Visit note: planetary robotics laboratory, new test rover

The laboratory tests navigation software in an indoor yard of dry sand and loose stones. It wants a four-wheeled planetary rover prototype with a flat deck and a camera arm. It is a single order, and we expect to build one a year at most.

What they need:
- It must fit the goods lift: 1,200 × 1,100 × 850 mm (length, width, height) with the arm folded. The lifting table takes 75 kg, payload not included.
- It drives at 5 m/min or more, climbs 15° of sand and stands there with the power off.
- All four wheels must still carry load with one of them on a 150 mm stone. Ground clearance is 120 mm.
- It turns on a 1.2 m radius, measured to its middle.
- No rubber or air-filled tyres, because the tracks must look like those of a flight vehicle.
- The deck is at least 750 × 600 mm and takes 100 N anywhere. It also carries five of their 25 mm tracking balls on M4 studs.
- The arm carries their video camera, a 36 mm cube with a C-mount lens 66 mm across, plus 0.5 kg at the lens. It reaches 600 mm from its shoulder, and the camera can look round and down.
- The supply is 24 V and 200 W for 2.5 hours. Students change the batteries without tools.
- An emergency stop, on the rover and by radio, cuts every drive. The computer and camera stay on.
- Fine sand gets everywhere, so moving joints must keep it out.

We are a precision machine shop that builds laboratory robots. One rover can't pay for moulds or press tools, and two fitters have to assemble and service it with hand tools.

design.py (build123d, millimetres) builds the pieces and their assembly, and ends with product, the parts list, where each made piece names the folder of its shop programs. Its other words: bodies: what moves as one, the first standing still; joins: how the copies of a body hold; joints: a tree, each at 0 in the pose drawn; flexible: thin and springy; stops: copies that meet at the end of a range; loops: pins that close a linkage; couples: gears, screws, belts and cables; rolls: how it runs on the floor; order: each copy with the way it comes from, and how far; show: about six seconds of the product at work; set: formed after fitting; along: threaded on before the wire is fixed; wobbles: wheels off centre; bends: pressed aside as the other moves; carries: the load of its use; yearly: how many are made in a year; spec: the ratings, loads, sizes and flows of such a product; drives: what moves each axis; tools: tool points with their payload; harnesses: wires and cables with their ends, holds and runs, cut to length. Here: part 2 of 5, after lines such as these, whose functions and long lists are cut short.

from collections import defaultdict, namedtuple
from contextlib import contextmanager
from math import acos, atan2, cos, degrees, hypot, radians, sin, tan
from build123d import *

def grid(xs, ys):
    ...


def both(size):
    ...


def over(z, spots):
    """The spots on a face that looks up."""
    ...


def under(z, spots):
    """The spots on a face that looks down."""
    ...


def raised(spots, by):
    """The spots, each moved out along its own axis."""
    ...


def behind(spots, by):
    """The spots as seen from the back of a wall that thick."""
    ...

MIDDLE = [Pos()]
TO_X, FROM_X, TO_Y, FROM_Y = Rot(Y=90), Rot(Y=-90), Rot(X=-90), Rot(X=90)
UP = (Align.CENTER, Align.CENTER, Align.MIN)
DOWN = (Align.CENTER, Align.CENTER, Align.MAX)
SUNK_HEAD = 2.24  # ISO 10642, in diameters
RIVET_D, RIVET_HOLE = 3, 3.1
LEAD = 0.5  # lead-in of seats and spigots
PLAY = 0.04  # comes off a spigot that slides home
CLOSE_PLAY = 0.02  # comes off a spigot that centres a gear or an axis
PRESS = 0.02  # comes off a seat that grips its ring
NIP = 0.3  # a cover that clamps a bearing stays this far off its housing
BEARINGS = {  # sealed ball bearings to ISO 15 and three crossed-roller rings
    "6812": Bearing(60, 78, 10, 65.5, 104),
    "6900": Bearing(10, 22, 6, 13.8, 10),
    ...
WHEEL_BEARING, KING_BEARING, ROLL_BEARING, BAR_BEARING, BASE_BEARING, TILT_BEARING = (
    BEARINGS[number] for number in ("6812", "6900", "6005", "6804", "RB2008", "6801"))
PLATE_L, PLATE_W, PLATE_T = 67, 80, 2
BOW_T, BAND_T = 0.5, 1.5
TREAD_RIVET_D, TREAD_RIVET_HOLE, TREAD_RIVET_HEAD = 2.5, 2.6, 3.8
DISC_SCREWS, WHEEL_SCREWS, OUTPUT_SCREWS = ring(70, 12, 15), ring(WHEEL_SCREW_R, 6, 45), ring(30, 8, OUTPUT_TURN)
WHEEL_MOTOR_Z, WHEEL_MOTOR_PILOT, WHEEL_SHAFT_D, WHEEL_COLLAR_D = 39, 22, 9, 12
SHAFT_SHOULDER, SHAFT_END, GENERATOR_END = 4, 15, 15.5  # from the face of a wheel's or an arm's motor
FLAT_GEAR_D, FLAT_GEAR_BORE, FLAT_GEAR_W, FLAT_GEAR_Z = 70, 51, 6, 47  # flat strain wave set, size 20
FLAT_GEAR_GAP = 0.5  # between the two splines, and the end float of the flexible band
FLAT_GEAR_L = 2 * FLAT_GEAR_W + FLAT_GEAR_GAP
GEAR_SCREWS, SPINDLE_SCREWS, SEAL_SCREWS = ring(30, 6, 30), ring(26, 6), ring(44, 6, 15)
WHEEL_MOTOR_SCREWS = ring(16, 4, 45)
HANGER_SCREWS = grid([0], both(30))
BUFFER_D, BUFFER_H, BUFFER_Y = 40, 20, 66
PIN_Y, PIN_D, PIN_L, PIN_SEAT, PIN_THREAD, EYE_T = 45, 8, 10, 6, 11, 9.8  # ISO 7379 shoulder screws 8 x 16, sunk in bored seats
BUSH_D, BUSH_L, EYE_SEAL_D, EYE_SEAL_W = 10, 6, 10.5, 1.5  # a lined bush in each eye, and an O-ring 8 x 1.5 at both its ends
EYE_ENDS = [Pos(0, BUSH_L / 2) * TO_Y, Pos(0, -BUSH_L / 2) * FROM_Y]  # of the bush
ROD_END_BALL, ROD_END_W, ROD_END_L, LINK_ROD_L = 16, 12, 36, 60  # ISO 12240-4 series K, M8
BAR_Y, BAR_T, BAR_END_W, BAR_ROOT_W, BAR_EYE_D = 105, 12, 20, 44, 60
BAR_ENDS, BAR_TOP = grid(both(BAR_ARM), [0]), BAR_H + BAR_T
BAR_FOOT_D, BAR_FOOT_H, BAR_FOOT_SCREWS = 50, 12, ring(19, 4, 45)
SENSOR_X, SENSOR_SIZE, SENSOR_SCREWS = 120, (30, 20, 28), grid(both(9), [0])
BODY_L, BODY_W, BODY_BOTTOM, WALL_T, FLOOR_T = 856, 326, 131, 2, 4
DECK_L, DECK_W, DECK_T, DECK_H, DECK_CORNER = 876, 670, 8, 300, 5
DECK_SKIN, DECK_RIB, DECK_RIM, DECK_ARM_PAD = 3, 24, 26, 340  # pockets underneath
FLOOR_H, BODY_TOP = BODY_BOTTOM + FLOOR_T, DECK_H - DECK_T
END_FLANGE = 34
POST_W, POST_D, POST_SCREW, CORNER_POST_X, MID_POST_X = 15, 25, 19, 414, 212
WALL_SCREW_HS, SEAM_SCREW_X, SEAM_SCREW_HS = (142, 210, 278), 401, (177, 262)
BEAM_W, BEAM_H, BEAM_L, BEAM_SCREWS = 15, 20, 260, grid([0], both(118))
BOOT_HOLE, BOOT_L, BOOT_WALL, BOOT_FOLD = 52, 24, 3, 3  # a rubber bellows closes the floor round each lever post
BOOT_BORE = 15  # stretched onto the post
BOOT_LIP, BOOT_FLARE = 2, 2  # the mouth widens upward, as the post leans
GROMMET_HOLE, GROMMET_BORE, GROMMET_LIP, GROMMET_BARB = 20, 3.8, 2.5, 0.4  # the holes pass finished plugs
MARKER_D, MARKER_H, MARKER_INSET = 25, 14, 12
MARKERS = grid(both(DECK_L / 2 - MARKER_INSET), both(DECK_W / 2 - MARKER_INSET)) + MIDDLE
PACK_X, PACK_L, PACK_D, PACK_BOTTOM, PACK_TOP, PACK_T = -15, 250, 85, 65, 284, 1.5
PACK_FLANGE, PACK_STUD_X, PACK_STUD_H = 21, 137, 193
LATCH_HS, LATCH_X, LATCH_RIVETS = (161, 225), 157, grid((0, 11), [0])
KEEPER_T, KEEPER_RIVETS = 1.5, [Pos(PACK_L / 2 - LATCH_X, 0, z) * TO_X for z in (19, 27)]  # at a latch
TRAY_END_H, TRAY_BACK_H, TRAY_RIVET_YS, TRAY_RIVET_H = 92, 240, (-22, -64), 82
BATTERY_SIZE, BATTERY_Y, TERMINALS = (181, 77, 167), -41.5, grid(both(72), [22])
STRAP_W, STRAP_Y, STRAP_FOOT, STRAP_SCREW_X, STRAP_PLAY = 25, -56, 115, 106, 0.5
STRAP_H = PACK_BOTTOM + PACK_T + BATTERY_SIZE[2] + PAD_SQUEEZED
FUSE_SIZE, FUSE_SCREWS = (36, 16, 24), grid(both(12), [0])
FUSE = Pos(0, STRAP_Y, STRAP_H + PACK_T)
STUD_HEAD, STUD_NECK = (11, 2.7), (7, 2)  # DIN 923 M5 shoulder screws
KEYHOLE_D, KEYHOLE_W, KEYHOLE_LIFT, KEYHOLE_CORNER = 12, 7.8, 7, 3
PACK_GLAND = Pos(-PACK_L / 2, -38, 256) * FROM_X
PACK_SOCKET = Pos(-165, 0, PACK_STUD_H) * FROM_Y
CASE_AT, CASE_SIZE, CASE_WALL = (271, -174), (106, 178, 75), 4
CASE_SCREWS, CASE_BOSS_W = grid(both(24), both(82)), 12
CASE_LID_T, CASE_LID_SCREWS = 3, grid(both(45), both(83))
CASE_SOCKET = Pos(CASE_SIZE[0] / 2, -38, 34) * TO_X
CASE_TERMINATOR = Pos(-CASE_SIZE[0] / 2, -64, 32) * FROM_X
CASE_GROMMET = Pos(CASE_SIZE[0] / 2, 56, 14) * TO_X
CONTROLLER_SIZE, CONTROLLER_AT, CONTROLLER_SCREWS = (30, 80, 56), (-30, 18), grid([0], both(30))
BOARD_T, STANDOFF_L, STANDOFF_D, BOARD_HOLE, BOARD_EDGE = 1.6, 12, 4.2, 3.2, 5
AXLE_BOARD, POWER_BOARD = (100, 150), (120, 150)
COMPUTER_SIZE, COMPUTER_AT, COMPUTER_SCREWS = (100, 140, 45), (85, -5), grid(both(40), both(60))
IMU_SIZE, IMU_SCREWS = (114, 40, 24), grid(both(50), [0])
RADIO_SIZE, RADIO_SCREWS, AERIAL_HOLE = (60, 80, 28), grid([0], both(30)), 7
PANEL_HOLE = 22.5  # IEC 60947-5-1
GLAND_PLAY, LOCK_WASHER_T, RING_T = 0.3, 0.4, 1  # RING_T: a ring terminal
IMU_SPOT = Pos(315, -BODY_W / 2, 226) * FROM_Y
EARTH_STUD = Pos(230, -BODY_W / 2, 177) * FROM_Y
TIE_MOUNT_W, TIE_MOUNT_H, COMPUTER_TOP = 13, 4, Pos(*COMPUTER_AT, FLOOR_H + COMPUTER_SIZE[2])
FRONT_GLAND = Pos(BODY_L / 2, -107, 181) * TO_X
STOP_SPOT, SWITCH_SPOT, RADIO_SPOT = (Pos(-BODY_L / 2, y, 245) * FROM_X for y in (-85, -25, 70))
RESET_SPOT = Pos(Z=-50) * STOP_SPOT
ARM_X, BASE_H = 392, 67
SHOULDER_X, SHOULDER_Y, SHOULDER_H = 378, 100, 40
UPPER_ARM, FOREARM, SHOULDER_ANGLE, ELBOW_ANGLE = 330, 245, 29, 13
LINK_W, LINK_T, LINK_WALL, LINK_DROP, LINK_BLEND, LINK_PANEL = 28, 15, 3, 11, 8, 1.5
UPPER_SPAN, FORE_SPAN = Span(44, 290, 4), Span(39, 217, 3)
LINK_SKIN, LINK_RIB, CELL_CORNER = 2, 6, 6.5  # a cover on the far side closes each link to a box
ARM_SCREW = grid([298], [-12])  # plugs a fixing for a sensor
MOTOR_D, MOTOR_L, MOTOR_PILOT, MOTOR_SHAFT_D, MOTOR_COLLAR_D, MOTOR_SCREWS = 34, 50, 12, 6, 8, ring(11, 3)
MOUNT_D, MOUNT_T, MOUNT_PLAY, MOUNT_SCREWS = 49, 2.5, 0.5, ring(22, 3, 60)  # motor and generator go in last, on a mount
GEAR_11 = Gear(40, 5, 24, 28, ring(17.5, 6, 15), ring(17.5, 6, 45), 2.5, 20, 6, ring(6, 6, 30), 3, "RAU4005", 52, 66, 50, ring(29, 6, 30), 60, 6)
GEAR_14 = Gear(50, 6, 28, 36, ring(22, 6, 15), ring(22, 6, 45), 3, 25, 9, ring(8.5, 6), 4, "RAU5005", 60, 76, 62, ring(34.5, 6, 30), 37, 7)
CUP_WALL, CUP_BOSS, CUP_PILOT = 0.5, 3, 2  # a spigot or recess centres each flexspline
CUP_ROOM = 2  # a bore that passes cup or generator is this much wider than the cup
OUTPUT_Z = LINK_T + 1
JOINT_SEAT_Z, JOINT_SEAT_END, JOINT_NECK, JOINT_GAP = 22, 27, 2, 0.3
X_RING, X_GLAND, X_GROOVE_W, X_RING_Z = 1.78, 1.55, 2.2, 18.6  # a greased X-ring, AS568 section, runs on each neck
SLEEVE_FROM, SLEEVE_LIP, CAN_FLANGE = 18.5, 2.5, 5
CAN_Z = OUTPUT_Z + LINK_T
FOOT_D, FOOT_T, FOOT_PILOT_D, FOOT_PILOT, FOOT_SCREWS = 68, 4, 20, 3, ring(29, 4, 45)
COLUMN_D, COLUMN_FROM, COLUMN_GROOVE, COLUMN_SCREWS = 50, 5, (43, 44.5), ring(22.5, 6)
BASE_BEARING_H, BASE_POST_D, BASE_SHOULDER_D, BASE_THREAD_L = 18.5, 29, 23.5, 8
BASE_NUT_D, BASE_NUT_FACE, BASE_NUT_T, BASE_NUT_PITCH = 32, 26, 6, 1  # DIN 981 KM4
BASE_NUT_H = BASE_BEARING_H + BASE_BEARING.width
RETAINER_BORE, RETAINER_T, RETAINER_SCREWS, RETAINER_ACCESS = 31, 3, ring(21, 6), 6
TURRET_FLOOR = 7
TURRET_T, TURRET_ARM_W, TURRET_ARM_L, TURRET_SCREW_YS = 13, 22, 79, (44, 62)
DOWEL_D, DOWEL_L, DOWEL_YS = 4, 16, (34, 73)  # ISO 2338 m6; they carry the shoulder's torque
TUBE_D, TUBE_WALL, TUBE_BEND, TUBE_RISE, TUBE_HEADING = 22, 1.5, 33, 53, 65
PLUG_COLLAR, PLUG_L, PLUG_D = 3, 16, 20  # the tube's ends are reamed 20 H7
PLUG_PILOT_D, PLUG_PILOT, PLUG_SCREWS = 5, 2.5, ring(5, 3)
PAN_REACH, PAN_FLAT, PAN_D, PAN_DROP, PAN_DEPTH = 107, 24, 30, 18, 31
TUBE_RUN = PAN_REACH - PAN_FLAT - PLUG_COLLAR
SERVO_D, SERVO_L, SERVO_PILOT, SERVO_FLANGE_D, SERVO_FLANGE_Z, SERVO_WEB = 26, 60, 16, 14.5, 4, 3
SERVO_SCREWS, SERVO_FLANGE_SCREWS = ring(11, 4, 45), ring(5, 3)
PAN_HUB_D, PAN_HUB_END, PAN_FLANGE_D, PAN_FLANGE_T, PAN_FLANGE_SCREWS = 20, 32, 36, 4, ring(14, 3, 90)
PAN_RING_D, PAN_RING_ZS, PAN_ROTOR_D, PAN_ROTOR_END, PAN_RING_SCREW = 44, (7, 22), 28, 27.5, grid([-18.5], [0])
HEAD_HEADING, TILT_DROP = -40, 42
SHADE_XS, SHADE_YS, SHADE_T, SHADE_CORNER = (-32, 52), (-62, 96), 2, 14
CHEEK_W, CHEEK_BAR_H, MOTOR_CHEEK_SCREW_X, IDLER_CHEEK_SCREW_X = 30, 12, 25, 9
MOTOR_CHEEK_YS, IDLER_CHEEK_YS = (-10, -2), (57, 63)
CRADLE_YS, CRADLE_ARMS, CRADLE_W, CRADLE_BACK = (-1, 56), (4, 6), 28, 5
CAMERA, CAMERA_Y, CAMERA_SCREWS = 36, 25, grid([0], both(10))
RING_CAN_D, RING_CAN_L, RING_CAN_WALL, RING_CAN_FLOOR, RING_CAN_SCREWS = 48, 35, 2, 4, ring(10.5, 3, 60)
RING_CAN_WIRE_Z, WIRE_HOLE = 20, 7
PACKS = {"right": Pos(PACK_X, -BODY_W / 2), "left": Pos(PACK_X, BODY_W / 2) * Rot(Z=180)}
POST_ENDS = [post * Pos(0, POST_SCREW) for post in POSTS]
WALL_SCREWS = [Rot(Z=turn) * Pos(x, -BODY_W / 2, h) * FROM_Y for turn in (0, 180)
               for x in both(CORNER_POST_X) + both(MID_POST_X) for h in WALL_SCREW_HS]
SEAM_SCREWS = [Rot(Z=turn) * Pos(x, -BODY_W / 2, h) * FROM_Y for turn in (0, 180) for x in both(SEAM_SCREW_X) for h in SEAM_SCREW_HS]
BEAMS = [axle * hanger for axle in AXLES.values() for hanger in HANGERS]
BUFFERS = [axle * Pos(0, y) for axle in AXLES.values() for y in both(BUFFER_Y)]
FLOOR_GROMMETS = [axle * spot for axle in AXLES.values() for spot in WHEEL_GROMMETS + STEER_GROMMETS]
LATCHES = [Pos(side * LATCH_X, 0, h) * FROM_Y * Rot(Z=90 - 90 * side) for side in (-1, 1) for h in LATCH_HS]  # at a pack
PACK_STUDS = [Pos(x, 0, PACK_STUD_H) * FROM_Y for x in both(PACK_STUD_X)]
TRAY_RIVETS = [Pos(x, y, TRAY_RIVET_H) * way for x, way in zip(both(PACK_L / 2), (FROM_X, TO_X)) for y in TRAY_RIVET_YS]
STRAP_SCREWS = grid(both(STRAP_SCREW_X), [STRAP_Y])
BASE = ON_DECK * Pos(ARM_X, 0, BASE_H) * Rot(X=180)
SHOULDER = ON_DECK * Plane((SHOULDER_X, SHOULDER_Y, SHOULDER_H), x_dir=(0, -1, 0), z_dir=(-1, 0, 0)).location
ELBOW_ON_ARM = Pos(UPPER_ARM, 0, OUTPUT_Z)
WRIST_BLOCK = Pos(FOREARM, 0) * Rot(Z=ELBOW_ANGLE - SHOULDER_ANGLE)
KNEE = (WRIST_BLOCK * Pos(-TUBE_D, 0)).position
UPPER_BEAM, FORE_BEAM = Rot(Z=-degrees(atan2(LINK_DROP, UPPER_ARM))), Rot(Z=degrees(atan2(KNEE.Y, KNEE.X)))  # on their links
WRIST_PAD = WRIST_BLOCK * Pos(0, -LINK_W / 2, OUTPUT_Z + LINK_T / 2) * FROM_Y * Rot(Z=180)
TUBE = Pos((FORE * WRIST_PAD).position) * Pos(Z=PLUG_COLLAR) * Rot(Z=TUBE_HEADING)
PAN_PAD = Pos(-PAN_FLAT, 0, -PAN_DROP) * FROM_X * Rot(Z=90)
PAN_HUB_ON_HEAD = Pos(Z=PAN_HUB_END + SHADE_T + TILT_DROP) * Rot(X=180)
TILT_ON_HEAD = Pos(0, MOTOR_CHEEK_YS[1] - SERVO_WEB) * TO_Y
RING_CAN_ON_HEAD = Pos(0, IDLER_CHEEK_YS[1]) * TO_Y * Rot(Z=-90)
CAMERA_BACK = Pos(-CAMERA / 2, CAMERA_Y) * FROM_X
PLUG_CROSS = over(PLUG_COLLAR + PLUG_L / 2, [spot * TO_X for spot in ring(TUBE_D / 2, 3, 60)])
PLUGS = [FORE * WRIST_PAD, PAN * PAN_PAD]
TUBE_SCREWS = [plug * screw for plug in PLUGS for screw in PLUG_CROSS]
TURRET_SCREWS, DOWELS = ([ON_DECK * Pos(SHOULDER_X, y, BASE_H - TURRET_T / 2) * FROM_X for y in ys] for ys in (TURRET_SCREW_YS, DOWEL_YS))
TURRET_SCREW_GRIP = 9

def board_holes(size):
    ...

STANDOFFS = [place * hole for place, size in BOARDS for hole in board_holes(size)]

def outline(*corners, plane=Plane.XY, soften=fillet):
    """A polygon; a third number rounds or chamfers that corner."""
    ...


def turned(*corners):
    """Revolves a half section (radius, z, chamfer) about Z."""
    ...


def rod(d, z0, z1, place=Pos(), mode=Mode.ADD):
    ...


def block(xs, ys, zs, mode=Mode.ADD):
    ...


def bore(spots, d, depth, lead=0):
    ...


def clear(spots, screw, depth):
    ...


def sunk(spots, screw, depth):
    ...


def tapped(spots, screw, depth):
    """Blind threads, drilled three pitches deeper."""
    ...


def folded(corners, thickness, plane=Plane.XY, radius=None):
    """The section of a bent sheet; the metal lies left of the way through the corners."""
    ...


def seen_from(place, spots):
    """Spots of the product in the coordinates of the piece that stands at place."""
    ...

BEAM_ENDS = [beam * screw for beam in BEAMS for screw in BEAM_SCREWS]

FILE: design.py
HANGER_TOPS = [beam * screw for beam in BEAMS for screw in HANGER_SCREWS]
FLOOR_M5 = POST_ENDS + BEAM_ENDS + HANGER_TOPS + [Pos(0, BAR_Y) * screw for screw in BAR_FOOT_SCREWS]
FLOOR_M4 = [Pos(COMPUTER_AT) * screw for screw in COMPUTER_SCREWS]
FLOOR_M3 = [Pos(SENSOR_X, BAR_Y) * screw for screw in SENSOR_SCREWS]


def make_floor():
    with BuildPart() as floor:
        with BuildSketch():
            RectangleRounded(BODY_L - 2 * WALL_T, BODY_W - 4 * WALL_T, WALL_T + 1)
            Rectangle(BODY_L - 2 * END_FLANGE - 2, BODY_W - 2 * WALL_T)
        extrude(amount=FLOOR_T)
        for spots, screw in ((BUFFERS, 8), (FLOOR_M5, 5), (FLOOR_M4, 4), (FLOOR_M3, 3)):
            clear(over(FLOOR_T, spots), screw, FLOOR_T)
        bore(over(FLOOR_T, FLOOR_GROMMETS), GROMMET_HOLE, FLOOR_T)
        bore(over(FLOOR_T, BAR_ENDS), BOOT_HOLE, FLOOR_T)
        bore(over(FLOOR_T, STANDOFFS), STANDOFF_D, FLOOR_T)
    return floor.part


def make_post():
    with BuildPart() as post:
        block(both(POST_W / 2), (0, POST_D), (FLOOR_H, BODY_TOP))
        tapped(over(BODY_TOP, grid([0], [POST_SCREW])) + under(FLOOR_H, grid([0], [POST_SCREW])), 5, 14)
        tapped([Pos(Z=h) * FROM_Y for h in WALL_SCREW_HS], 3, 9)
    return post.part


def make_cross_beam():
    with BuildPart() as beam:
        Box(BEAM_W, BEAM_L, BEAM_H, align=UP)
        clear(over(BEAM_H, HANGER_SCREWS), 5, BEAM_H)
        bore(over(BEAM_H, BEAM_SCREWS), 5, BEAM_H)
    return beam.part


def side_wall(side):
    """The sheet of one side with the holes for posts and battery pack."""
    pack, sign = PACKS[side], -1 if side == "right" else 1
    block(both(BODY_L / 2), (sign * BODY_W / 2, sign * (BODY_W / 2 - WALL_T)), (BODY_BOTTOM, BODY_TOP))
    clear([screw for screw in WALL_SCREWS + SEAM_SCREWS if screw.position.Y * sign > 0], 3, WALL_T)
    bore([pack * stud for stud in PACK_STUDS], 5.3, WALL_T)
    bore([pack * latch * rivet for latch in LATCHES for rivet in LATCH_RIVETS], RIVET_HOLE, WALL_T)
    bore([pack * PACK_SOCKET], 16 + GLAND_PLAY, WALL_T)


def make_right_wall():
    with BuildPart() as wall:
        side_wall("right")
        clear([IMU_SPOT * screw for screw in IMU_SCREWS] + [EARTH_STUD], 3, WALL_T)
    return wall.part


def make_left_wall():
    with BuildPart() as wall:
        side_wall("left")
    return wall.part


def end_wall(sign):
    """The front or rear sheet; its flanges lie between the side walls and the corner posts."""
    x, back, y = sign * BODY_L / 2, sign * (BODY_L / 2 - END_FLANGE), sign * (BODY_W / 2 - WALL_T)
    extrude(folded([(back, -y), (x, -y), (x, y), (back, y)], WALL_T, Plane.XY.offset(BODY_BOTTOM)), BODY_TOP - BODY_BOTTOM, dir=(0, 0, 1))
    clear(WALL_SCREWS + SEAM_SCREWS, 3, 2 * WALL_T)


def make_front_wall():
    with BuildPart() as wall:
        end_wall(1)
        bore([FRONT_GLAND], 16 + GLAND_PLAY, WALL_T)
    return wall.part


def make_rear_wall():
    with BuildPart() as wall:
        end_wall(-1)
        bore([STOP_SPOT, RESET_SPOT, SWITCH_SPOT], PANEL_HOLE, WALL_T)
        bore([RADIO_SPOT], AERIAL_HOLE, WALL_T)
        clear([RADIO_SPOT * screw for screw in RADIO_SCREWS], 3, WALL_T)
    return wall.part


CASE_FEET = [Pos(CASE_AT) * screw for screw in CASE_SCREWS]
CONTROLLER_FEET = [Pos(CASE_AT) * Pos(CONTROLLER_AT) * screw for screw in CONTROLLER_SCREWS]


def make_deck():
    rib, wall = DECK_RIB / 2, BODY_W / 2
    rows = [(DECK_RIM - DECK_W / 2, -wall - 4), both(wall - POST_D - 8), (wall + 4, DECK_W / 2 - DECK_RIM)]
    ribs = [DECK_RIM - DECK_L / 2 - rib, -MID_POST_X, 0, MID_POST_X, DECK_L / 2 - DECK_RIM + rib]
    with BuildPart() as deck:
        with BuildSketch():
            RectangleRounded(DECK_L, DECK_W, DECK_CORNER)
        extrude(amount=-DECK_T)
        with BuildSketch(Plane.XY.offset(-DECK_T)):
            for y0, y1 in rows:
                for left, right in zip(ribs, ribs[1:]):
                    x0, x1 = left + rib, min(right - rib, DECK_ARM_PAD) if y0 < 0 < y1 else right - rib
                    with Locations(((x0 + x1) / 2, (y0 + y1) / 2)):
                        RectangleRounded(x1 - x0, y1 - y0, rib)
        extrude(amount=DECK_T - DECK_SKIN, mode=Mode.SUBTRACT)
        sunk(POST_ENDS, 5, DECK_T)
        bore(MARKERS + [Pos(ARM_X, 0) * screw for screw in FOOT_SCREWS], 4, DECK_T)
        bore([Pos(ARM_X, 0)], FOOT_PILOT_D, DECK_T, LEAD)
        clear(CASE_FEET + CONTROLLER_FEET, 4, DECK_T)
    return deck.part


def make_side_cover():
    half, tip = PACK_L / 2, PACK_L / 2 + PACK_FLANGE
    corners = [(-tip, -PACK_T), (-half, -PACK_T), (-half, -PACK_D), (half, -PACK_D), (half, -PACK_T), (tip, -PACK_T)]
    with BuildPart() as cover:
        extrude(folded(corners, PACK_T, Plane.XY.offset(PACK_BOTTOM)), PACK_TOP - PACK_BOTTOM, dir=(0, 0, 1))
        block(both(tip), (-3 * PACK_T, 0), (PACK_BOTTOM, FLOOR_H), Mode.SUBTRACT)  # the flanges end with the wall
        # Keyholes: the pack hangs behind the studs' heads until it is lifted, and the latches draw each slot's inner edge against its stud.
        for side, stud in zip((-1, 1), PACK_STUDS):
            with BuildSketch(stud):
                with Locations((side * (KEYHOLE_W - STUD_NECK[0]) / 2, (STUD_NECK[0] - KEYHOLE_D) / 2)):
                    RectangleRounded(KEYHOLE_W, KEYHOLE_D, KEYHOLE_CORNER)
                with Locations((0, -KEYHOLE_LIFT)):
                    Circle(KEYHOLE_D / 2)
            extrude(amount=PACK_T, mode=Mode.SUBTRACT)
        bore(TRAY_RIVETS + [latch * rivet for latch in LATCHES for rivet in KEEPER_RIVETS], RIVET_HOLE, PACK_T)
        bore([PACK_GLAND], 12 + GLAND_PLAY, PACK_T)
    return cover.part


def make_battery_tray():
    half, front = PACK_L / 2 - PACK_T, 2 * PACK_T - PACK_D
    ends = [(-half, TRAY_END_H), (-half, PACK_BOTTOM), (half, PACK_BOTTOM), (half, TRAY_END_H)]
    with BuildPart() as tray:
        extrude(folded([(front, PACK_BOTTOM), (0, PACK_BOTTOM), (0, TRAY_BACK_H)], PACK_T, Plane.YZ), half - 3 * PACK_T, both=True)
        extrude(folded(ends, PACK_T, Plane.XZ.offset(PACK_D / 2)), PACK_D / 2 - 8, both=True)
        bore(TRAY_RIVETS, RIVET_HOLE, 2 * PACK_T)
        clear(under(PACK_BOTTOM, STRAP_SCREWS), 4, PACK_T)
    return tray.part


def make_battery_strap():
    half, low = BATTERY_SIZE[0] / 2 + STRAP_PLAY, PACK_BOTTOM + PACK_T
    corners = [(-STRAP_FOOT, low), (-half, low), (-half, STRAP_H), (half, STRAP_H), (half, low), (STRAP_FOOT, low)]
    with BuildPart() as strap:
        extrude(folded(corners, PACK_T, Plane.XZ.offset(-STRAP_Y)), STRAP_W / 2, both=True)
        clear(under(low, STRAP_SCREWS), 4, PACK_T)
        clear([FUSE * screw for screw in FUSE_SCREWS], 3, PACK_T)
    return strap.part


def make_black_box():
    length, width, height = CASE_SIZE
    with BuildPart() as box:
        with BuildSketch():
            RectangleRounded(length, width, 3)
            RectangleRounded(length - 2 * CASE_WALL, width - 2 * CASE_BOSS_W, 8.5, mode=Mode.SUBTRACT)
        extrude(amount=height - CASE_LID_T)
        tapped(under(0, CASE_SCREWS), 4, 9)
        tapped(over(height - CASE_LID_T, CASE_LID_SCREWS), 3, 8)
        for spot, d in ((CASE_SOCKET, 16), (CASE_TERMINATOR, 12), (CASE_GROMMET, GROMMET_HOLE)):
            bore([spot], d, CASE_WALL)
    return box.part


def make_black_box_lid():
    with BuildPart() as lid:
        with BuildSketch():
            RectangleRounded(*CASE_SIZE[:2], 3)
        extrude(amount=-CASE_LID_T)
        sunk(CASE_LID_SCREWS, 3, CASE_LID_T)
    return lid.part


# ================================================================ arm
def motor_seat(floor):
    """Pilot and screw holes for a motor under a floor that thick."""
    bore(over(floor, MIDDLE), MOTOR_PILOT, floor)
    sunk(over(floor, MOTOR_SCREWS), 3, floor)


def joint_neck(place, gear):
    """The driving side of shoulder or elbow: one bore centres circular spline and sleeve, the next the motor's mount, from behind."""
    floor, neck = LINK_T - gear.width, gear.d / 2 + JOINT_NECK
    rod(2 * neck, LINK_T, JOINT_SEAT_Z - LEAD, place)
    with Locations(place * Pos(Z=JOINT_SEAT_Z)):
        Cone(neck, neck - LEAD, LEAD, align=DOWN)
    bore([place * Pos(Z=JOINT_SEAT_Z)], gear.d, JOINT_SEAT_Z - floor, 0.3)
    bore([place * Pos(Z=floor)], gear.cup + CUP_ROOM, floor)
    bore([place * screw for screw in over(floor, gear.screws + gear.sleeve_screws)], gear.screw, floor)
    bore([place * Pos(Z=MOUNT_T)], MOUNT_D + MOUNT_PLAY, MOUNT_T)
    tapped([place * screw for screw in under(MOUNT_T, MOUNT_SCREWS)], 2.5, 6.5)


def seal_groove(gear):
    """Its root diameter and its two flanks."""
    return gear.d + 2 * (JOINT_NECK + X_GLAND), X_RING_Z - X_GROOVE_W / 2, X_RING_Z + X_GROOVE_W / 2


def output_seat(gear):
    """The seat of a joint's crossed-roller ring, the groove for its seal, and the threads for its can."""
    outside = BEARINGS[gear.bearing].outside
    bore(over(CAN_Z, MIDDLE), outside, CAN_Z - JOINT_SEAT_Z, LEAD)
    bore(over(JOINT_SEAT_Z, MIDDLE), outside - 4, 1)
    bore(over(CAN_Z, MIDDLE), gear.d + 2 * (JOINT_NECK + JOINT_GAP), LINK_T)
    rod(*seal_groove(gear), mode=Mode.SUBTRACT)
    tapped(over(CAN_Z, gear.can_screws), 2.5, 6)


def link_ribs(span):
    """The middle of each cross rib, where a screw of the cover stands."""
    pitch = (span.end - span.start - LINK_RIB - 2) / span.cells
    return [(span.start + span.end) / 2 + (k - span.cells / 2) * pitch for k in range(span.cells + 1)]


def hollow_link(beam, span):
    """Cells between cross ribs, the step for their cover, and a shallow panel in the near face."""
    ribs, inside, seat = link_ribs(span), LINK_W - 2 * LINK_WALL, CAN_Z - LINK_SKIN
    with Locations(beam):
        block((span.start, span.end), both(LINK_W), (seat, CAN_Z), Mode.SUBTRACT)
    with BuildSketch(beam * Pos(Z=seat)) as cells:
        for near, far in zip(ribs, ribs[1:]):
            with Locations(((near + far) / 2, 0)):
                RectangleRounded(far - near - LINK_RIB, inside, CELL_CORNER)
    extrude(cells.sketch, OUTPUT_Z + LINK_PANEL + LINK_SKIN - seat, mode=Mode.SUBTRACT)
    with BuildSketch(beam * Pos(span.start, 0, OUTPUT_Z)) as panel:
        RectangleRounded(span.end - span.start, inside, LINK_BLEND, align=(Align.MIN, Align.CENTER))
    extrude(panel.sketch, LINK_PANEL, mode=Mode.SUBTRACT)
    tapped([beam * screw for screw in over(seat, grid(ribs, [0]))], 2.5, 7)


def link_cover(span):
    """Bonded along the walls with epoxy and screwed to the ribs."""
    with BuildPart() as cover:
        block((span.start + 0.2, span.end - 0.2), both(LINK_W / 2), (-LINK_SKIN, 0))
        sunk(grid(link_ribs(span), [0]), 2.5, LINK_SKIN)
    return cover.part


def make_upper_arm_cover():
    return link_cover(UPPER_SPAN)


def make_forearm_cover():
    return link_cover(FORE_SPAN)


def mount_end(gear):
    return LINK_T - gear.width - 0.5


def motor_mount(gear):
    """Its spigot is wider than the generator, and leads it into the meshed splines."""
    spigot, end = (gear.cup + CUP_ROOM - CLOSE_PLAY) / 2, mount_end(gear)
    with BuildPart() as mount:
        turned((0, 0), (MOUNT_D / 2, 0, 0.3), (MOUNT_D / 2, MOUNT_T), (spigot, MOUNT_T), (spigot, end, LEAD), (0, end))
        motor_seat(end)
        clear(under(0, MOUNT_SCREWS), 2.5, MOUNT_T)
    return mount.part


def make_shoulder_motor_mount():
    return motor_mount(GEAR_14)


def make_elbow_motor_mount():
    return motor_mount(GEAR_11)


def plug_pad(pad):
    bore([pad], PLUG_PILOT_D, PLUG_PILOT + 1.5)
    tapped([pad * screw for screw in PLUG_SCREWS], 3, 7)


def make_arm_foot():
    """The flexspline is bolted flat on the post's end. The bearing has a nut of its own, and its retainer's screws pass the flange."""
    pilot, post, shoulder, journal = (d / 2 for d in (FOOT_PILOT_D - PLAY, BASE_POST_D, BASE_SHOULDER_D, BASE_BEARING.bore))
    spigot, top, step_h = (GEAR_11.boss_bore - CLOSE_PLAY) / 2, BASE_H - cup_end(GEAR_11), BASE_BEARING_H - 1
    with BuildPart() as foot:
        turned((0, -FOOT_PILOT), (pilot, -FOOT_PILOT, LEAD), (pilot, 0), (FOOT_D / 2, 0), (FOOT_D / 2, FOOT_T, LEAD), (post, FOOT_T, 1),
               (post, step_h), (shoulder, step_h), (shoulder, BASE_BEARING_H), (journal, BASE_BEARING_H), (journal, top, 0.7),
               (spigot, top), (spigot, top + CUP_PILOT, 0.3), (0, top + CUP_PILOT))
        clear(over(FOOT_T, FOOT_SCREWS), 4, FOOT_T)
        bore(over(FOOT_T, RETAINER_SCREWS), RETAINER_ACCESS, FOOT_T)
        tapped(over(top, GEAR_11.boss_screws), 3, 8)
    return foot.part


def make_arm_column():
    """It holds the bearing's outer ring and the circular spline in line."""
    bottom, top, spline_h = COLUMN_FROM + RETAINER_T + NIP, BASE_H - TURRET_T, BASE_H - LINK_T
    seat, nut, cup, gear = (d / 2 for d in (BASE_BEARING.outside, BASE_NUT_D + 1, GEAR_11.cup + CUP_ROOM, GEAR_11.d))
    outside, (below, above), roof = COLUMN_D / 2, COLUMN_GROOVE, BASE_NUT_H + BASE_NUT_T + 2
    with BuildPart() as column:
        turned((seat, bottom, LEAD), (outside, bottom), (outside, below), (outside - 0.5, below), (outside - 0.5, above), (outside, above),
               (outside, top, 0.3), (gear, top, 0.3), (gear, spline_h), (cup, spline_h, 0.3), (cup, roof), (nut, roof), (nut, BASE_NUT_H), (seat, BASE_NUT_H))
        tapped(over(top, COLUMN_SCREWS) + under(bottom, RETAINER_SCREWS), 2.5, 8)
        tapped(over(spline_h, GEAR_11.screws), 2.5, 6)
    return column.part


def make_bearing_retainer():
    """It clamps the base bearing's outer ring from below."""
    inside, spigot, flange = RETAINER_BORE / 2, (BASE_BEARING.outside - PLAY) / 2, COLUMN_FROM + RETAINER_T
    with BuildPart() as retainer:
        turned((inside, COLUMN_FROM, LEAD), (COLUMN_D / 2, COLUMN_FROM, 0.3), (COLUMN_D / 2, flange), (spigot, flange),
               (spigot, BASE_BEARING_H, LEAD), (inside, BASE_BEARING_H))
        sunk(under(COLUMN_FROM, RETAINER_SCREWS), 2.5, RETAINER_T)
    return retainer.part


def make_elbow_spacer():
    """It stands in the can's recess, and its spigot in the flexspline's bore."""
    outside, spigot = ((d - CLOSE_PLAY) / 2 for d in (GEAR_11.boss, GEAR_11.boss_bore))
    length = GEAR_11.can_end - cup_end(GEAR_11)
    with BuildPart() as spacer:
        turned((0, -CUP_PILOT), (spigot, -CUP_PILOT, 0.3), (spigot, 0), (outside, 0, 0.3), (outside, length, 0.3), (0, length))
        clear(over(length, GEAR_11.boss_screws), 3, length)
    return spacer.part


def cup_end(gear):
    return LINK_T - gear.width + gear.length


def make_turret():
    with BuildPart() as turret:
        with BuildSketch() as plan:
            Circle(COLUMN_D / 2)
            with Locations((SHOULDER_X - ARM_X, 0)):
                RectangleRounded(TURRET_ARM_W, TURRET_ARM_L, 2, align=(Align.MIN, Align.MAX))
            fillet(plan.vertices().filter_by_position(Axis.Y, -COLUMN_D / 2, -1), 6)
        extrude(amount=TURRET_T)
        bore(over(TURRET_T, MIDDLE), GEAR_11.d, TURRET_T - TURRET_FLOOR, 0.3)  # centres on the circular spline
        motor_seat(TURRET_FLOOR)
        clear(under(0, COLUMN_SCREWS), 2.5, TURRET_T)
        tapped(seen_from(BASE, TURRET_SCREWS), 6, 13)
        bore(seen_from(BASE, DOWELS), DOWEL_D, TURRET_ARM_W)
    return turret.part


def make_shoulder_housing():
    screws, dowels = (raised(seen_from(SHOULDER, spots), LINK_T) for spots in (TURRET_SCREWS, DOWELS))
    with BuildPart() as housing:
        with BuildSketch() as plan:
            Circle(GEAR_14.housing / 2)
            with Locations((0, screws[0].position.Y - 2)):
                RectangleRounded(dowels[0].position.X + 6, 20, 4, align=(Align.MIN, Align.CENTER))
            fillet(plan.vertices().filter_by_position(Axis.X, 1, GEAR_14.housing / 2 - 0.5), 6)
        extrude(amount=LINK_T)
        joint_neck(Pos(), GEAR_14)
        bore(dowels, DOWEL_D, LINK_T)
        clear(screws, 6, LINK_T)
        bore(screws, 11, LINK_T - TURRET_SCREW_GRIP)
    return housing.part

def make_upper_arm():
    with BuildPart() as arm:
        with BuildSketch(Plane.XY.offset(OUTPUT_Z)) as plan:
            Circle(GEAR_14.ring / 2)
            with Locations((UPPER_ARM, 0)):
                Circle(GEAR_11.housing / 2)
            with Locations(UPPER_BEAM * Pos(UPPER_ARM / 2, 0)):
                Rectangle(UPPER_ARM, LINK_W)
            fillet(plan.vertices().filter_by_position(Axis.X, 1, UPPER_ARM), LINK_BLEND)
        extrude(amount=LINK_T)
        hollow_link(UPPER_BEAM, UPPER_SPAN)
        output_seat(GEAR_14)
        joint_neck(ELBOW_ON_ARM, GEAR_11)
        tapped(under(OUTPUT_Z, ARM_SCREW), 4, 9.5)
    return arm.part


def make_forearm():
    with BuildPart() as arm:
        with BuildSketch(Plane.XY.offset(OUTPUT_Z)) as plan:
            Circle(GEAR_11.ring / 2)
            with BuildLine(mode=Mode.PRIVATE) as spine:
                FilletPolyline((0, 0), KNEE, (WRIST_BLOCK * Pos(TUBE_D / 2 + 1, 0)).position, radius=LINK_W)
            trace(spine.line, LINK_W)
            fillet(plan.vertices().filter_by_position(Axis.X, 1, GEAR_11.ring), LINK_BLEND)
        extrude(amount=LINK_T, dir=(0, 0, 1))
        hollow_link(FORE_BEAM, FORE_SPAN)
        output_seat(GEAR_11)
        plug_pad(WRIST_PAD)
    return arm.part


def joint_sleeve(gear):
    """Centres the bearing's inner ring and clamps it on the neck; its end stays clear of the circular spline."""
    inside, outside, top = (gear.cup + CUP_ROOM) / 2, (gear.d - CLOSE_PLAY) / 2, JOINT_SEAT_END + SLEEVE_LIP
    with BuildPart() as sleeve:
        turned((inside, SLEEVE_FROM), (outside, SLEEVE_FROM, 0.3), (outside, JOINT_SEAT_END), (gear.d / 2 + JOINT_NECK, JOINT_SEAT_END),
               (gear.d / 2 + JOINT_NECK, top), (inside, top, 0.3))
        clear(over(top, gear.sleeve_screws), gear.screw, top - SLEEVE_FROM)
    return sleeve.part


def make_shoulder_sleeve():
    return joint_sleeve(GEAR_14)


def make_elbow_sleeve():
    return joint_sleeve(GEAR_11)


def joint_can(gear):
    """Centres the flexspline on the bearing's seat, takes its torque to the link and clamps the outer ring."""
    spigot, inside, top = (BEARINGS[gear.bearing].outside - CLOSE_PLAY) / 2, gear.can / 2 - 2, gear.can_end + gear.can_end_t
    flange, floor = CAN_Z + CAN_FLANGE, gear.can_end - CUP_PILOT
    with BuildPart() as can:
        turned((inside, JOINT_SEAT_END), (spigot, JOINT_SEAT_END, 0.3), (spigot, CAN_Z + NIP), (gear.ring / 2, CAN_Z + NIP), (gear.ring / 2, flange, LEAD),
               (gear.can / 2, flange), (gear.can / 2, top, 1.5), (0, top), (0, gear.can_end), (gear.boss / 2, gear.can_end),
               (gear.boss / 2, floor, 0.3), (inside, floor))
        clear(over(flange, gear.can_screws), 2.5, CAN_FLANGE - NIP)
        bore(over(top, gear.boss_screws), gear.boss_screw, gear.can_end_t)
    return can.part


def make_shoulder_can():
    return joint_can(GEAR_14)


def make_elbow_can():
    return joint_can(GEAR_11)


def make_tube_plug():
    plug, pilot, top = (PLUG_D - CLOSE_PLAY) / 2, (PLUG_PILOT_D - CLOSE_PLAY) / 2, PLUG_COLLAR + PLUG_L
    with BuildPart() as stub:
        turned((0, -PLUG_PILOT), (pilot, -PLUG_PILOT, 0.3), (pilot, 0), (TUBE_D / 2, 0), (TUBE_D / 2, PLUG_COLLAR), (plug, PLUG_COLLAR),
               (plug, top, LEAD), (0, top))
        clear(over(top, PLUG_SCREWS), 3, top)
        tapped(PLUG_CROSS, 3, 7)
    return stub.part


def make_wrist_tube():
    with BuildPart() as tube:
        with BuildLine(Plane.XZ):
            FilletPolyline((0, 0), (0, TUBE_RISE), (TUBE_RUN, TUBE_RISE), radius=TUBE_BEND)
        with BuildSketch():
            Circle(TUBE_D / 2)
            Circle(TUBE_D / 2 - TUBE_WALL, mode=Mode.SUBTRACT)
        sweep()
        bore(seen_from(TUBE, behind(PLUGS, -PLUG_COLLAR)), PLUG_D, PLUG_L + 1)
        clear(raised(seen_from(TUBE, TUBE_SCREWS), 1), 3, TUBE_D / 4)
    return tube.part


def make_pan_housing():
    with BuildPart() as housing:
        with BuildSketch(Plane.XY.offset(-PAN_DEPTH)) as plan:
            Circle(PAN_D / 2)
            Rectangle(PAN_FLAT, TUBE_D, align=(Align.MAX, Align.CENTER))
            fillet(plan.vertices().filter_by_position(Axis.X, -PAN_D / 2, -1), LINK_BLEND)
        extrude(amount=PAN_DEPTH + SERVO_WEB)
        bore(under(-PAN_DEPTH, MIDDLE), SERVO_D + 0.4, PAN_DEPTH, LEAD)
        bore(over(SERVO_WEB, MIDDLE), SERVO_PILOT, SERVO_WEB)
        sunk(over(SERVO_WEB, SERVO_SCREWS), 2, SERVO_WEB)
        tapped(over(SERVO_WEB, PAN_RING_SCREW), 2.5, 6)
        plug_pad(PAN_PAD)
    return housing.part


def make_pan_hub():
    flange_z = PAN_HUB_END - PAN_FLANGE_T
    with BuildPart() as hub:
        turned((0, SERVO_FLANGE_Z), (PAN_HUB_D / 2, SERVO_FLANGE_Z, LEAD), (PAN_HUB_D / 2, flange_z), (PAN_FLANGE_D / 2, flange_z, LEAD),
               (PAN_FLANGE_D / 2, PAN_HUB_END), (0, PAN_HUB_END))
        bore(over(PAN_HUB_END, MIDDLE), SERVO_PILOT, PAN_HUB_END - 2 * SERVO_FLANGE_Z)
        clear(under(SERVO_FLANGE_Z, SERVO_FLANGE_SCREWS), 2.5, SERVO_FLANGE_Z)
        bore(over(PAN_HUB_END, PAN_FLANGE_SCREWS), 3, PAN_FLANGE_T)
    return hub.part


MOTOR_CHEEK_SCREWS = grid(both(MOTOR_CHEEK_SCREW_X), [sum(MOTOR_CHEEK_YS) / 2])
IDLER_CHEEK_SCREWS = grid(both(IDLER_CHEEK_SCREW_X), [sum(IDLER_CHEEK_YS) / 2])
CHEEK_SCREWS = MOTOR_CHEEK_SCREWS + IDLER_CHEEK_SCREWS
SHADE_SCREWS = [PAN_HUB_ON_HEAD * screw for screw in over(PAN_HUB_END + SHADE_T, PAN_FLANGE_SCREWS)]
SHADE_WIRE_HOLES = grid([0], (-48, IDLER_CHEEK_YS[1] + RING_CAN_WIRE_Z))


def make_shade():
    with BuildPart() as shade:
        block(SHADE_XS, SHADE_YS, (TILT_DROP, TILT_DROP + SHADE_T))
        fillet(shade.edges().filter_by(Axis.Z), SHADE_CORNER)
        clear(under(TILT_DROP, CHEEK_SCREWS) + SHADE_SCREWS, 3, SHADE_T)
        bore(under(TILT_DROP, SHADE_WIRE_HOLES), WIRE_HOLE, SHADE_T)
    return shade.part


def cheek(ys, screws, bar=0):
    """A side of the yoke, round below the tilt axis."""
    with BuildSketch(Plane.XZ.offset(-ys[1])) as side:
        Circle(CHEEK_W / 2)
        Rectangle(CHEEK_W, TILT_DROP, align=(Align.CENTER, Align.MIN))
        if bar:
            with Locations((0, TILT_DROP)):
                Rectangle(bar, CHEEK_BAR_H, align=(Align.CENTER, Align.MAX))
            fillet(side.vertices().sort_by_distance((0, TILT_DROP - CHEEK_BAR_H, 0))[:2], 6)
    extrude(side.sketch, ys[1] - ys[0])
    tapped(over(TILT_DROP, screws), 3, 8)


def make_motor_cheek():
    with BuildPart() as side:
        cheek(MOTOR_CHEEK_YS, MOTOR_CHEEK_SCREWS, 2 * MOTOR_CHEEK_SCREW_X + 8)
        bore([Pos(0, MOTOR_CHEEK_YS[0]) * FROM_Y], SERVO_D + 0.4, MOTOR_CHEEK_YS[1] - MOTOR_CHEEK_YS[0] - SERVO_WEB, LEAD)
        bore(raised([TILT_ON_HEAD], SERVO_WEB), SERVO_PILOT, SERVO_WEB)
        sunk([TILT_ON_HEAD * screw for screw in over(SERVO_WEB, SERVO_SCREWS)], 2, SERVO_WEB)
    return side.part


def make_idler_cheek():
    thickness = IDLER_CHEEK_YS[1] - IDLER_CHEEK_YS[0]
    with BuildPart() as side:
        cheek(IDLER_CHEEK_YS, IDLER_CHEEK_SCREWS)
        bore([RING_CAN_ON_HEAD], TILT_BEARING.bore + 2, thickness, LEAD)
        bore([RING_CAN_ON_HEAD * screw for screw in RING_CAN_SCREWS], 2.5, thickness)
    return side.part


def make_cradle():
    (y0, y1), front, back = CRADLE_YS, CRADLE_W / 2, -CAMERA / 2
    left, right = y0 + CRADLE_ARMS[0], y1 - CRADLE_ARMS[1]
    with BuildPart() as cradle:
        extrude(outline((front, y0), (front, left), (back, left, 3.5), (back, right, 3.5), (front, right), (front, y1),
                        (back - CRADLE_BACK, y1, 3), (back - CRADLE_BACK, y0, 3)), CRADLE_W / 2, both=True)
        bore([Pos(0, y1) * TO_Y], TILT_BEARING.outside - PRESS, TILT_BEARING.width, LEAD)
        bore([Pos(0, y1) * TO_Y], TILT_BEARING.outside - 3, CRADLE_ARMS[1])
        sunk([TILT_ON_HEAD * screw for screw in over(SERVO_FLANGE_Z + CRADLE_ARMS[0], SERVO_FLANGE_SCREWS)], 2.5, CRADLE_ARMS[0])
        clear([CAMERA_BACK * screw for screw in over(CRADLE_BACK, CAMERA_SCREWS)], 3, CRADLE_BACK)
    return cradle.part


def make_slip_ring_can():
    """Its hollow spigot is the idler's axle."""
    outside, inside, journal = RING_CAN_D / 2, RING_CAN_D / 2 - RING_CAN_WALL, TILT_BEARING.bore / 2
    shoulder, pilot = CRADLE_YS[1] - IDLER_CHEEK_YS[1], journal + 1 - PLAY / 2
    end = shoulder - TILT_BEARING.width
    with BuildPart() as can:
        turned((4, end), (journal, end, LEAD), (journal, shoulder), (pilot, shoulder), (pilot, 0), (outside, 0, 1), (outside, RING_CAN_L),
               (inside, RING_CAN_L, LEAD), (inside, RING_CAN_FLOOR), (4, RING_CAN_FLOOR))
        clear(over(RING_CAN_FLOOR, RING_CAN_SCREWS), 2.5, RING_CAN_FLOOR)
        bore([Pos(outside + 1, 0, RING_CAN_WIRE_Z) * TO_X], WIRE_HOLE, 2 * RING_CAN_WALL)
    return can.part


def make_can_cap():
    plug = RING_CAN_D / 2 - RING_CAN_WALL + 0.04  # press fit
    with BuildPart() as cap:
        turned((0, -4), (plug, -4, LEAD), (plug, 0), (RING_CAN_D / 2, 0), (RING_CAN_D / 2, 2, 1), (0, 2))
    return cap.part


# ================================================================ boards
def board(size):
    with BuildPart() as bare:
        Box(*size, BOARD_T, align=UP)
        bore(over(BOARD_T, board_holes(size)), BOARD_HOLE, BOARD_T)
    return bare.part


def make_axle_board():
    return board(AXLE_BOARD)


def make_power_board():
    return board(POWER_BOARD)


# ================================================================ standard parts
CAP_HEADS = {2: 3.8, 2.5: 4.5, 3: 5.5, 4: 7, 5: 8.5, 6: 10, 8: 13}  # ISO 4762
NUTS = {3: (5.5, 2.4), 4: (7, 3.2), 5: (8, 4.7)}  # ISO 4032
SCREW_NAMES = {"ISO4762": "Cap screw", "ISO7380": "Button screw", "ISO10642": "Countersunk screw", "ISO4026": "Set screw"}


def hexagon(flats, z0, z1, mode=Mode.ADD):
    with BuildSketch(Plane.XY.offset(z0)) as section:
        RegularPolygon(flats / 2, 6, major_radius=False)
    extrude(section.sketch, z1 - z0, mode=mode)


def make_screw(standard, d, length):
    shank = [(0, -length), (d / 2, -length, 0.12 * d)]
    with BuildPart() as screw:
        if standard == "ISO4762":
            top = d
            turned(*shank, (d / 2, 0), (CAP_HEADS[d] / 2, 0), (CAP_HEADS[d] / 2, top, 0.1 * d), (0, top))
        elif standard == "ISO7380":
            top = 0.55 * d
            turned(*shank, (d / 2, 0), (0.95 * d, 0), (0.95 * d, 0.08 * d), (0.86 * d, 0.22 * d), (0.39 * d, top), (0, top))
        elif standard == "ISO10642":
            top = 0
            turned(*shank, (d / 2, (1 - SUNK_HEAD) * d / 2), (SUNK_HEAD * d / 2, top), (0, top))
        else:
            top = 0
            turned(*shank, (d / 2, top), (0, top))
        hexagon({"ISO4762": 0.8, "ISO4026": 0.5}.get(standard, 0.62) * d, top - 0.4 * d, top, Mode.SUBTRACT)
    return screw.part


def make_nut(d, flats, height):
    with BuildPart() as nut:
        hexagon(flats, 0, height)
        rod(d, 0, height, mode=Mode.SUBTRACT)
    return nut.part


def make_ring(inside, outside, width):
    with BuildPart() as hoop:
        rod(outside, 0, width)
        rod(inside, 0, width, mode=Mode.SUBTRACT)
    return hoop.part


def make_inner_ring(number):
    size = BEARINGS[number]
    with BuildPart() as inner:
        turned((size.bore / 2, 0, 0.3), (size.race / 2, 0), (size.race / 2, size.width), (size.bore / 2, size.width, 0.3))
    return inner.part


def make_outer_ring(number):
    size = BEARINGS[number]
    with BuildPart() as outer:
        turned((size.race / 2 + 0.1, 0), (size.outside / 2, 0, 0.3), (size.outside / 2, size.width, 0.3), (size.race / 2 + 0.1, size.width))
    return outer.part


def make_stack(*steps):
    """A round bought part from its steps (diameter, from, to)."""
    with BuildPart() as stack:
        for step in steps:
            rod(*step)
    return stack.part


def make_dowel():
    outside = (DOWEL_D + 0.01) / 2  # m6
    with BuildPart() as dowel:
        turned((0, 0), (outside, 0, 0.1 * DOWEL_D), (outside, DOWEL_L, 0.1 * DOWEL_D), (0, DOWEL_L))
    return dowel.part


def make_rivet():
    grip, head = 3, [(2.6, 0), (2.1, 1), (1, 1.65), (0, 1.8)]
    with BuildPart() as rivet:
        turned(*head[::-1], (RIVET_D / 2, 0), (RIVET_D / 2, -grip), *[(r, -grip - z) for r, z in head])
    return rivet.part


def make_tread_rivet():
    shank, head, grip = TREAD_RIVET_D / 2, TREAD_RIVET_HEAD / 2, PLATE_T + BOW_T + BAND_T
    with BuildPart() as rivet:
        turned((0, 0), (head, 0), (shank, shank - head), (shank, -grip), (head, -grip), (head, -grip - shank), (0, -grip - shank))
    return rivet.part


def make_shoulder_screw():
    top = PIN_L + 5.5
    with BuildPart() as screw:
        for step in ((6, -PIN_SEAT - PIN_THREAD, 0), (PIN_D - 0.02, -PIN_SEAT, PIN_L), (13, PIN_L, top)):
            rod(*step)
        hexagon(4, top - 3.3, top, Mode.SUBTRACT)
    return screw.part


def make_grommet(hole=GROMMET_HOLE, wall=FLOOR_T, lip=GROMMET_LIP, leads=MIDDLE):
    neck, tip = hole / 2, -wall - lip
    with BuildPart() as sleeve:
        turned((0, tip), (neck - GROMMET_BARB, tip), (neck + GROMMET_BARB, -wall), (neck, -wall), (neck, 0),
               (neck + 2, 0), (neck + 2, lip, 1), (0, lip))
        bore(over(lip, leads), GROMMET_BORE, lip - tip)
    return sleeve.part


def make_x_ring(gear):
    """Its free section, seated in the groove: the neck squeezes it by 13 %."""
    lobe = X_RING / 5
    with BuildPart() as seal:
        with BuildSketch(Plane.XZ):
            with Locations((gear.d / 2 + JOINT_NECK + X_GLAND - X_RING / 2, 0)):
                Rectangle(X_RING - lobe, X_RING - lobe)
                with GridLocations(X_RING - 2 * lobe, X_RING - 2 * lobe, 2, 2):
                    Circle(lobe)
        revolve(axis=Axis.Z)
    return seal.part


def make_base_nut():
    inside, outside = BASE_BEARING.bore / 2, BASE_NUT_D / 2
    with BuildPart() as nut:
        turned((inside, 0), (BASE_NUT_FACE / 2, 0), (outside, 1.5), (outside, BASE_NUT_T), (inside, BASE_NUT_T))
        with PolarLocations(outside, 4):
            Box(4, 4, BASE_NUT_T, align=UP, mode=Mode.SUBTRACT)
    return nut.part


def make_boot():
    """Its rim snaps into the floor and its collar grips the post; two folds let the collar follow the post 11 mm each way."""
    neck, collar, tip, cuff = BOOT_HOLE / 2, BOOT_BORE / 2, -FLOOR_T - GROMMET_LIP, 4 - BOOT_L
    folds = [(neck + (collar + BOOT_WALL - neck) * k / 5 + BOOT_FOLD * out, tip + (cuff - tip) * k / 5) for k, out in enumerate((0, -1, 1, -1, 1, 0))]
    with BuildPart() as boot:
        turned((neck - BOOT_WALL + BOOT_FLARE, GROMMET_LIP), (neck + BOOT_LIP, GROMMET_LIP, 1), (neck + BOOT_LIP, 0), (neck, 0),
               (neck, -FLOOR_T), (neck + 2 * GROMMET_BARB, -FLOOR_T),
               *folds, (collar + BOOT_WALL, -BOOT_L), (collar, -BOOT_L, LEAD), *[(r - BOOT_WALL, z) for r, z in folds[::-1]])
    return boot.part


GLANDS = {12: (15, 22, 6.4), 16: (19, 25, 7)}  # thread: across flats, length, cable


def make_gland(thread):
    """The body's hexagon, a waist, and the cap nut with its rim."""
    flats, length, cable = GLANDS[thread]
    rim, rim_z = flats / 2 + 1, length - 4
    with BuildPart() as gland:
        turned((0, -8), (thread / 2, -8), (thread / 2, rim_z), (rim, rim_z, LEAD), (rim, length, 1.5), (0, length))
        hexagon(flats, 0, 5)
        hexagon(flats, 9, rim_z - 1)
        Hole(cable / 2)
    return gland.part


def make_buffer():
    with BuildPart() as buffer:
        rod(BUFFER_D, -BUFFER_H, 0)
        bore(MIDDLE, 8, 10)
    return buffer.part


def make_rod_end():
    with BuildPart() as housing:
        Cylinder(12, 9)
        rod(12.5, 10, ROD_END_L, TO_X)
        rod(16, ROD_END_L - 5, ROD_END_L, TO_X)
        block((0, 14), both(12), (4.5, 12), Mode.SUBTRACT)
        block((0, 14), both(12), (-12, -4.5), Mode.SUBTRACT)
        Sphere(ROD_END_BALL / 2 + 0.03, mode=Mode.SUBTRACT)
        bore([Pos(ROD_END_L, 0) * TO_X], 8, 16)
    return housing.part


def make_rod_end_ball():
    with BuildPart() as ball:
        Sphere(ROD_END_BALL / 2)
        Box(2 * ROD_END_BALL, 2 * ROD_END_BALL, ROD_END_W, mode=Mode.INTERSECT)
        Hole(4.02)
    return ball.part


def make_pack_stud():
    (head, height), (neck, length) = STUD_HEAD, STUD_NECK
    with BuildPart() as stud:
        turned((0, -7), (2.5, -7, 0.6), (2.5, 0), (neck / 2, 0), (neck / 2, length), (head / 2, length, 0.3), (head / 2, length + height, 0.8),
               (0, length + height))
        block(both(0.6), both(head), (length + height / 2, length + height), Mode.SUBTRACT)
    return stud.part


# Draw latch, X away from the pack and Z off the wall. The spring bail is drawn free. Shut, the keeper holds it stretched by BAIL_GRIP,
# and it pulls with 65 N on a line 2.2 below the lever's pin; to open, the lever must stretch it 0.36 more.
LATCH_PIN, BAIL_PIN, BAIL_HOOK = (Pos(x, 0, z) * TO_Y for x, z in ((-6, 9), (4, 3), (-22, 12.5)))
LATCH_W, LATCH_OPENS, BAIL_D, BAIL_PIN_D, HOOK_LEAN = 12, 120, 1.5, 2.4, 8
BAIL_GRIP, BAIL_PEAK, BAIL_BEND = 0.6, 10, 10
BAIL_REACH = BAIL_HOOK.position - BAIL_PIN.position
HOOK_FACE = Pos(BAIL_HOOK.position + BAIL_REACH.normalized() * BAIL_GRIP) * Rot(Y=-HOOK_LEAN)


def make_latch_base():
    inside = LATCH_W / 2 - 1.05
    with BuildPart() as base:
        block((-10, 17), both(8), (0, 1))
        fillet(base.edges().filter_by(Axis.Z), 2)
        block((-8.5, -3.5), both(inside), (1, LATCH_PIN.position.Z))
        rod(5, -inside, inside, LATCH_PIN)
        rod(3, *both(LATCH_W / 2), LATCH_PIN)
        bore(over(1, LATCH_RIVETS), RIVET_HOLE, 1)
    return base.part


def make_latch_lever():
    """A channel whose sides come to rest on the base."""
    with BuildPart() as lever:
        extrude(outline((-9, 6, 2.9), (-3, 6), (1, 1), (14, 1), (17, 5), (23, 6.5), (23, 7.5), (14, 7), (0, 12), (-9, 12, 2.9), plane=Plane.XZ),
                LATCH_W / 2, both=True)
        extrude(outline((-10, 0), (23, 0), (23, 6.5), (14, 6), (0, 11), (0, 13), (-10, 13), plane=Plane.XZ), LATCH_W / 2 - 1, both=True, mode=Mode.SUBTRACT)
        for pin, d in ((LATCH_PIN, 3), (BAIL_PIN, BAIL_PIN_D)):
            rod(d + 0.06, *both(LATCH_W), pin, Mode.SUBTRACT)
    return lever.part


def make_latch_bail():
    """Spring wire; its sides arch 7.6 off the line of pull, which gives 110 N/mm."""
    span, side, corner = BAIL_REACH.length, LATCH_W / 2 + BAIL_D, 0.8 * BAIL_D
    half = [(0, LATCH_W / 2 - 2.5, 0), (0, side, 0), (span / 2, side, BAIL_PEAK), (span, side, 0)]
    frame, radii = Plane(BAIL_PIN.position, x_dir=BAIL_REACH, z_dir=Vector(0, 1, 0).cross(BAIL_REACH)), [corner, BAIL_BEND, corner]
    with BuildPart() as bail:
        with BuildLine() as wire:
            FilletPolyline(*map(frame.from_local_coords, half + [(x, -y, z) for x, y, z in half[::-1]]), radius=2 * radii)
        with BuildSketch(Plane(wire.line @ 0, z_dir=wire.line % 0)):
            Circle(BAIL_D / 2)
        sweep()
    return bail.part


def make_latch_pin():
    """A tube through the lever, in which the wire's two ends are swaged."""
    with BuildPart() as pin:
        rod(BAIL_PIN_D, *both(LATCH_W / 2), BAIL_PIN)
        rod(BAIL_D, *both(LATCH_W / 2), BAIL_PIN, Mode.SUBTRACT)
    return pin.part


def make_latch_keeper():
    """Riveted to the pack's side; the bail's pull draws it to the root of the hook."""
    back, floor = PACK_L / 2 - LATCH_X, HOOK_FACE.position.Z - BAIL_D / 2
    hook = [(HOOK_FACE * Pos(x + BAIL_D / 2, 0, z)).position for x, z in ((KEEPER_T, -2.6), (KEEPER_T, 4), (0, 4), (0, -0.85))]
    with BuildPart() as keeper:
        extrude(outline((back, 32), (back, floor - KEEPER_T, 2), *[(at.X, at.Z) for at in hook], (back + KEEPER_T, floor), (back + KEEPER_T, 32),
                        plane=Plane.XZ), LATCH_W / 2 - 1, both=True)
        bore(raised(KEEPER_RIVETS, KEEPER_T), RIVET_HOLE, KEEPER_T)
    return keeper.part


def make_tie_mount():
    with BuildPart() as mount:
        Box(TIE_MOUNT_W, TIE_MOUNT_W, 1, align=UP)
        Box(9, 5, TIE_MOUNT_H, align=UP)
        block(both(2.5), both(3), (1, TIE_MOUNT_H - 1), Mode.SUBTRACT)
    return mount.part


def make_marker():
    with BuildPart() as marker:
        with Locations((0, 0, MARKER_H)):
            Sphere(MARKER_D / 2)
        rod(12, 0, 5)
        rod(4, 1 - DECK_T, 0)
    return marker.part


# ================================================================ bought drives
def flat_shaft(d, z0, z1, mode=Mode.ADD):
    """A shaft, or its bore, with a driving flat."""
    with BuildPart(mode=Mode.PRIVATE) as shaft:
        rod(d, z0, z1)
        block((0.4 * d, d), both(d), (z0, z1), Mode.SUBTRACT)
    add(shaft.part, mode=mode)


WHEEL_MOTOR_L = 79


def make_wheel_motor():
    with BuildPart() as motor:
        rod(WHEEL_MOTOR_PILOT - PLAY, 0, 2)
        rod(42, -20, 0)  # planetary stage
        rod(40, -55, -20)  # motor
        rod(34, -69, -55)  # brake
        rod(26, -WHEEL_MOTOR_L, -69)  # encoder
        bore(over(2, MIDDLE), WHEEL_COLLAR_D + 0.06, 16)
        bore(WHEEL_MOTOR_SCREWS, 3, 6)
    return motor.part


def make_motor_shaft(d, collar, inside, screw):
    with BuildPart() as shaft:
        rod(collar, -inside, SHAFT_SHOULDER)
        flat_shaft(d, SHAFT_SHOULDER, SHAFT_END)
        bore(over(SHAFT_END, MIDDLE), screw, 2 * screw)
    return shaft.part


def make_wave_generator(d, shaft, z0, z1):
    """The flat drives it; a screw and washer in the shaft's end hold it against the shoulder."""
    with BuildPart() as generator:
        rod(d, z0, z1)
        rod(shaft + 5, SHAFT_SHOULDER, z0)
        rod(shaft + 5, GENERATOR_END, z1 + 1, mode=Mode.SUBTRACT)
        flat_shaft(shaft + CLOSE_PLAY, SHAFT_SHOULDER, z1, Mode.SUBTRACT)
    return generator.part


def make_wheel_generator():
    start = FLAT_GEAR_Z - WHEEL_MOTOR_Z
    return make_wave_generator(FLAT_GEAR_BORE - 2 * CUP_WALL - 0.2, WHEEL_SHAFT_D, start + 2, start + 2 * FLAT_GEAR_W - 1)


def make_fixed_spline():
    """Ordered with countersunk holes."""
    with BuildPart() as spline:
        rod(FLAT_GEAR_D - CLOSE_PLAY, 0, FLAT_GEAR_W)
        Hole(FLAT_GEAR_BORE / 2 + 0.1)
        sunk(over(FLAT_GEAR_W, GEAR_SCREWS), 3, FLAT_GEAR_W)
    return spline.part


def make_output_spline():
    """With the flexible band that meshes in both splines."""
    with BuildPart() as spline:
        rod(FLAT_GEAR_D - CLOSE_PLAY, FLAT_GEAR_L - FLAT_GEAR_W, FLAT_GEAR_L)
        rod(FLAT_GEAR_BORE, FLAT_GEAR_GAP / 2, FLAT_GEAR_L)
        Hole(FLAT_GEAR_BORE / 2 - CUP_WALL)
        bore(over(FLAT_GEAR_L, MIDDLE), FLAT_GEAR_BORE, FLAT_GEAR_GAP / 2)
        bore(over(FLAT_GEAR_L, OUTPUT_SCREWS), 4, FLAT_GEAR_W)
    return spline.part


def bushed_eye():
    """Bored for a lined bush, with a recess for an O-ring at each end; screw head and arm or bracket cover the recesses."""
    recess = (EYE_T - BUSH_L) / 2
    bore([Pos(0, EYE_T / 2) * TO_Y], BUSH_D - PRESS, EYE_T)
    bore(raised(EYE_ENDS, recess), EYE_SEAL_D, recess)
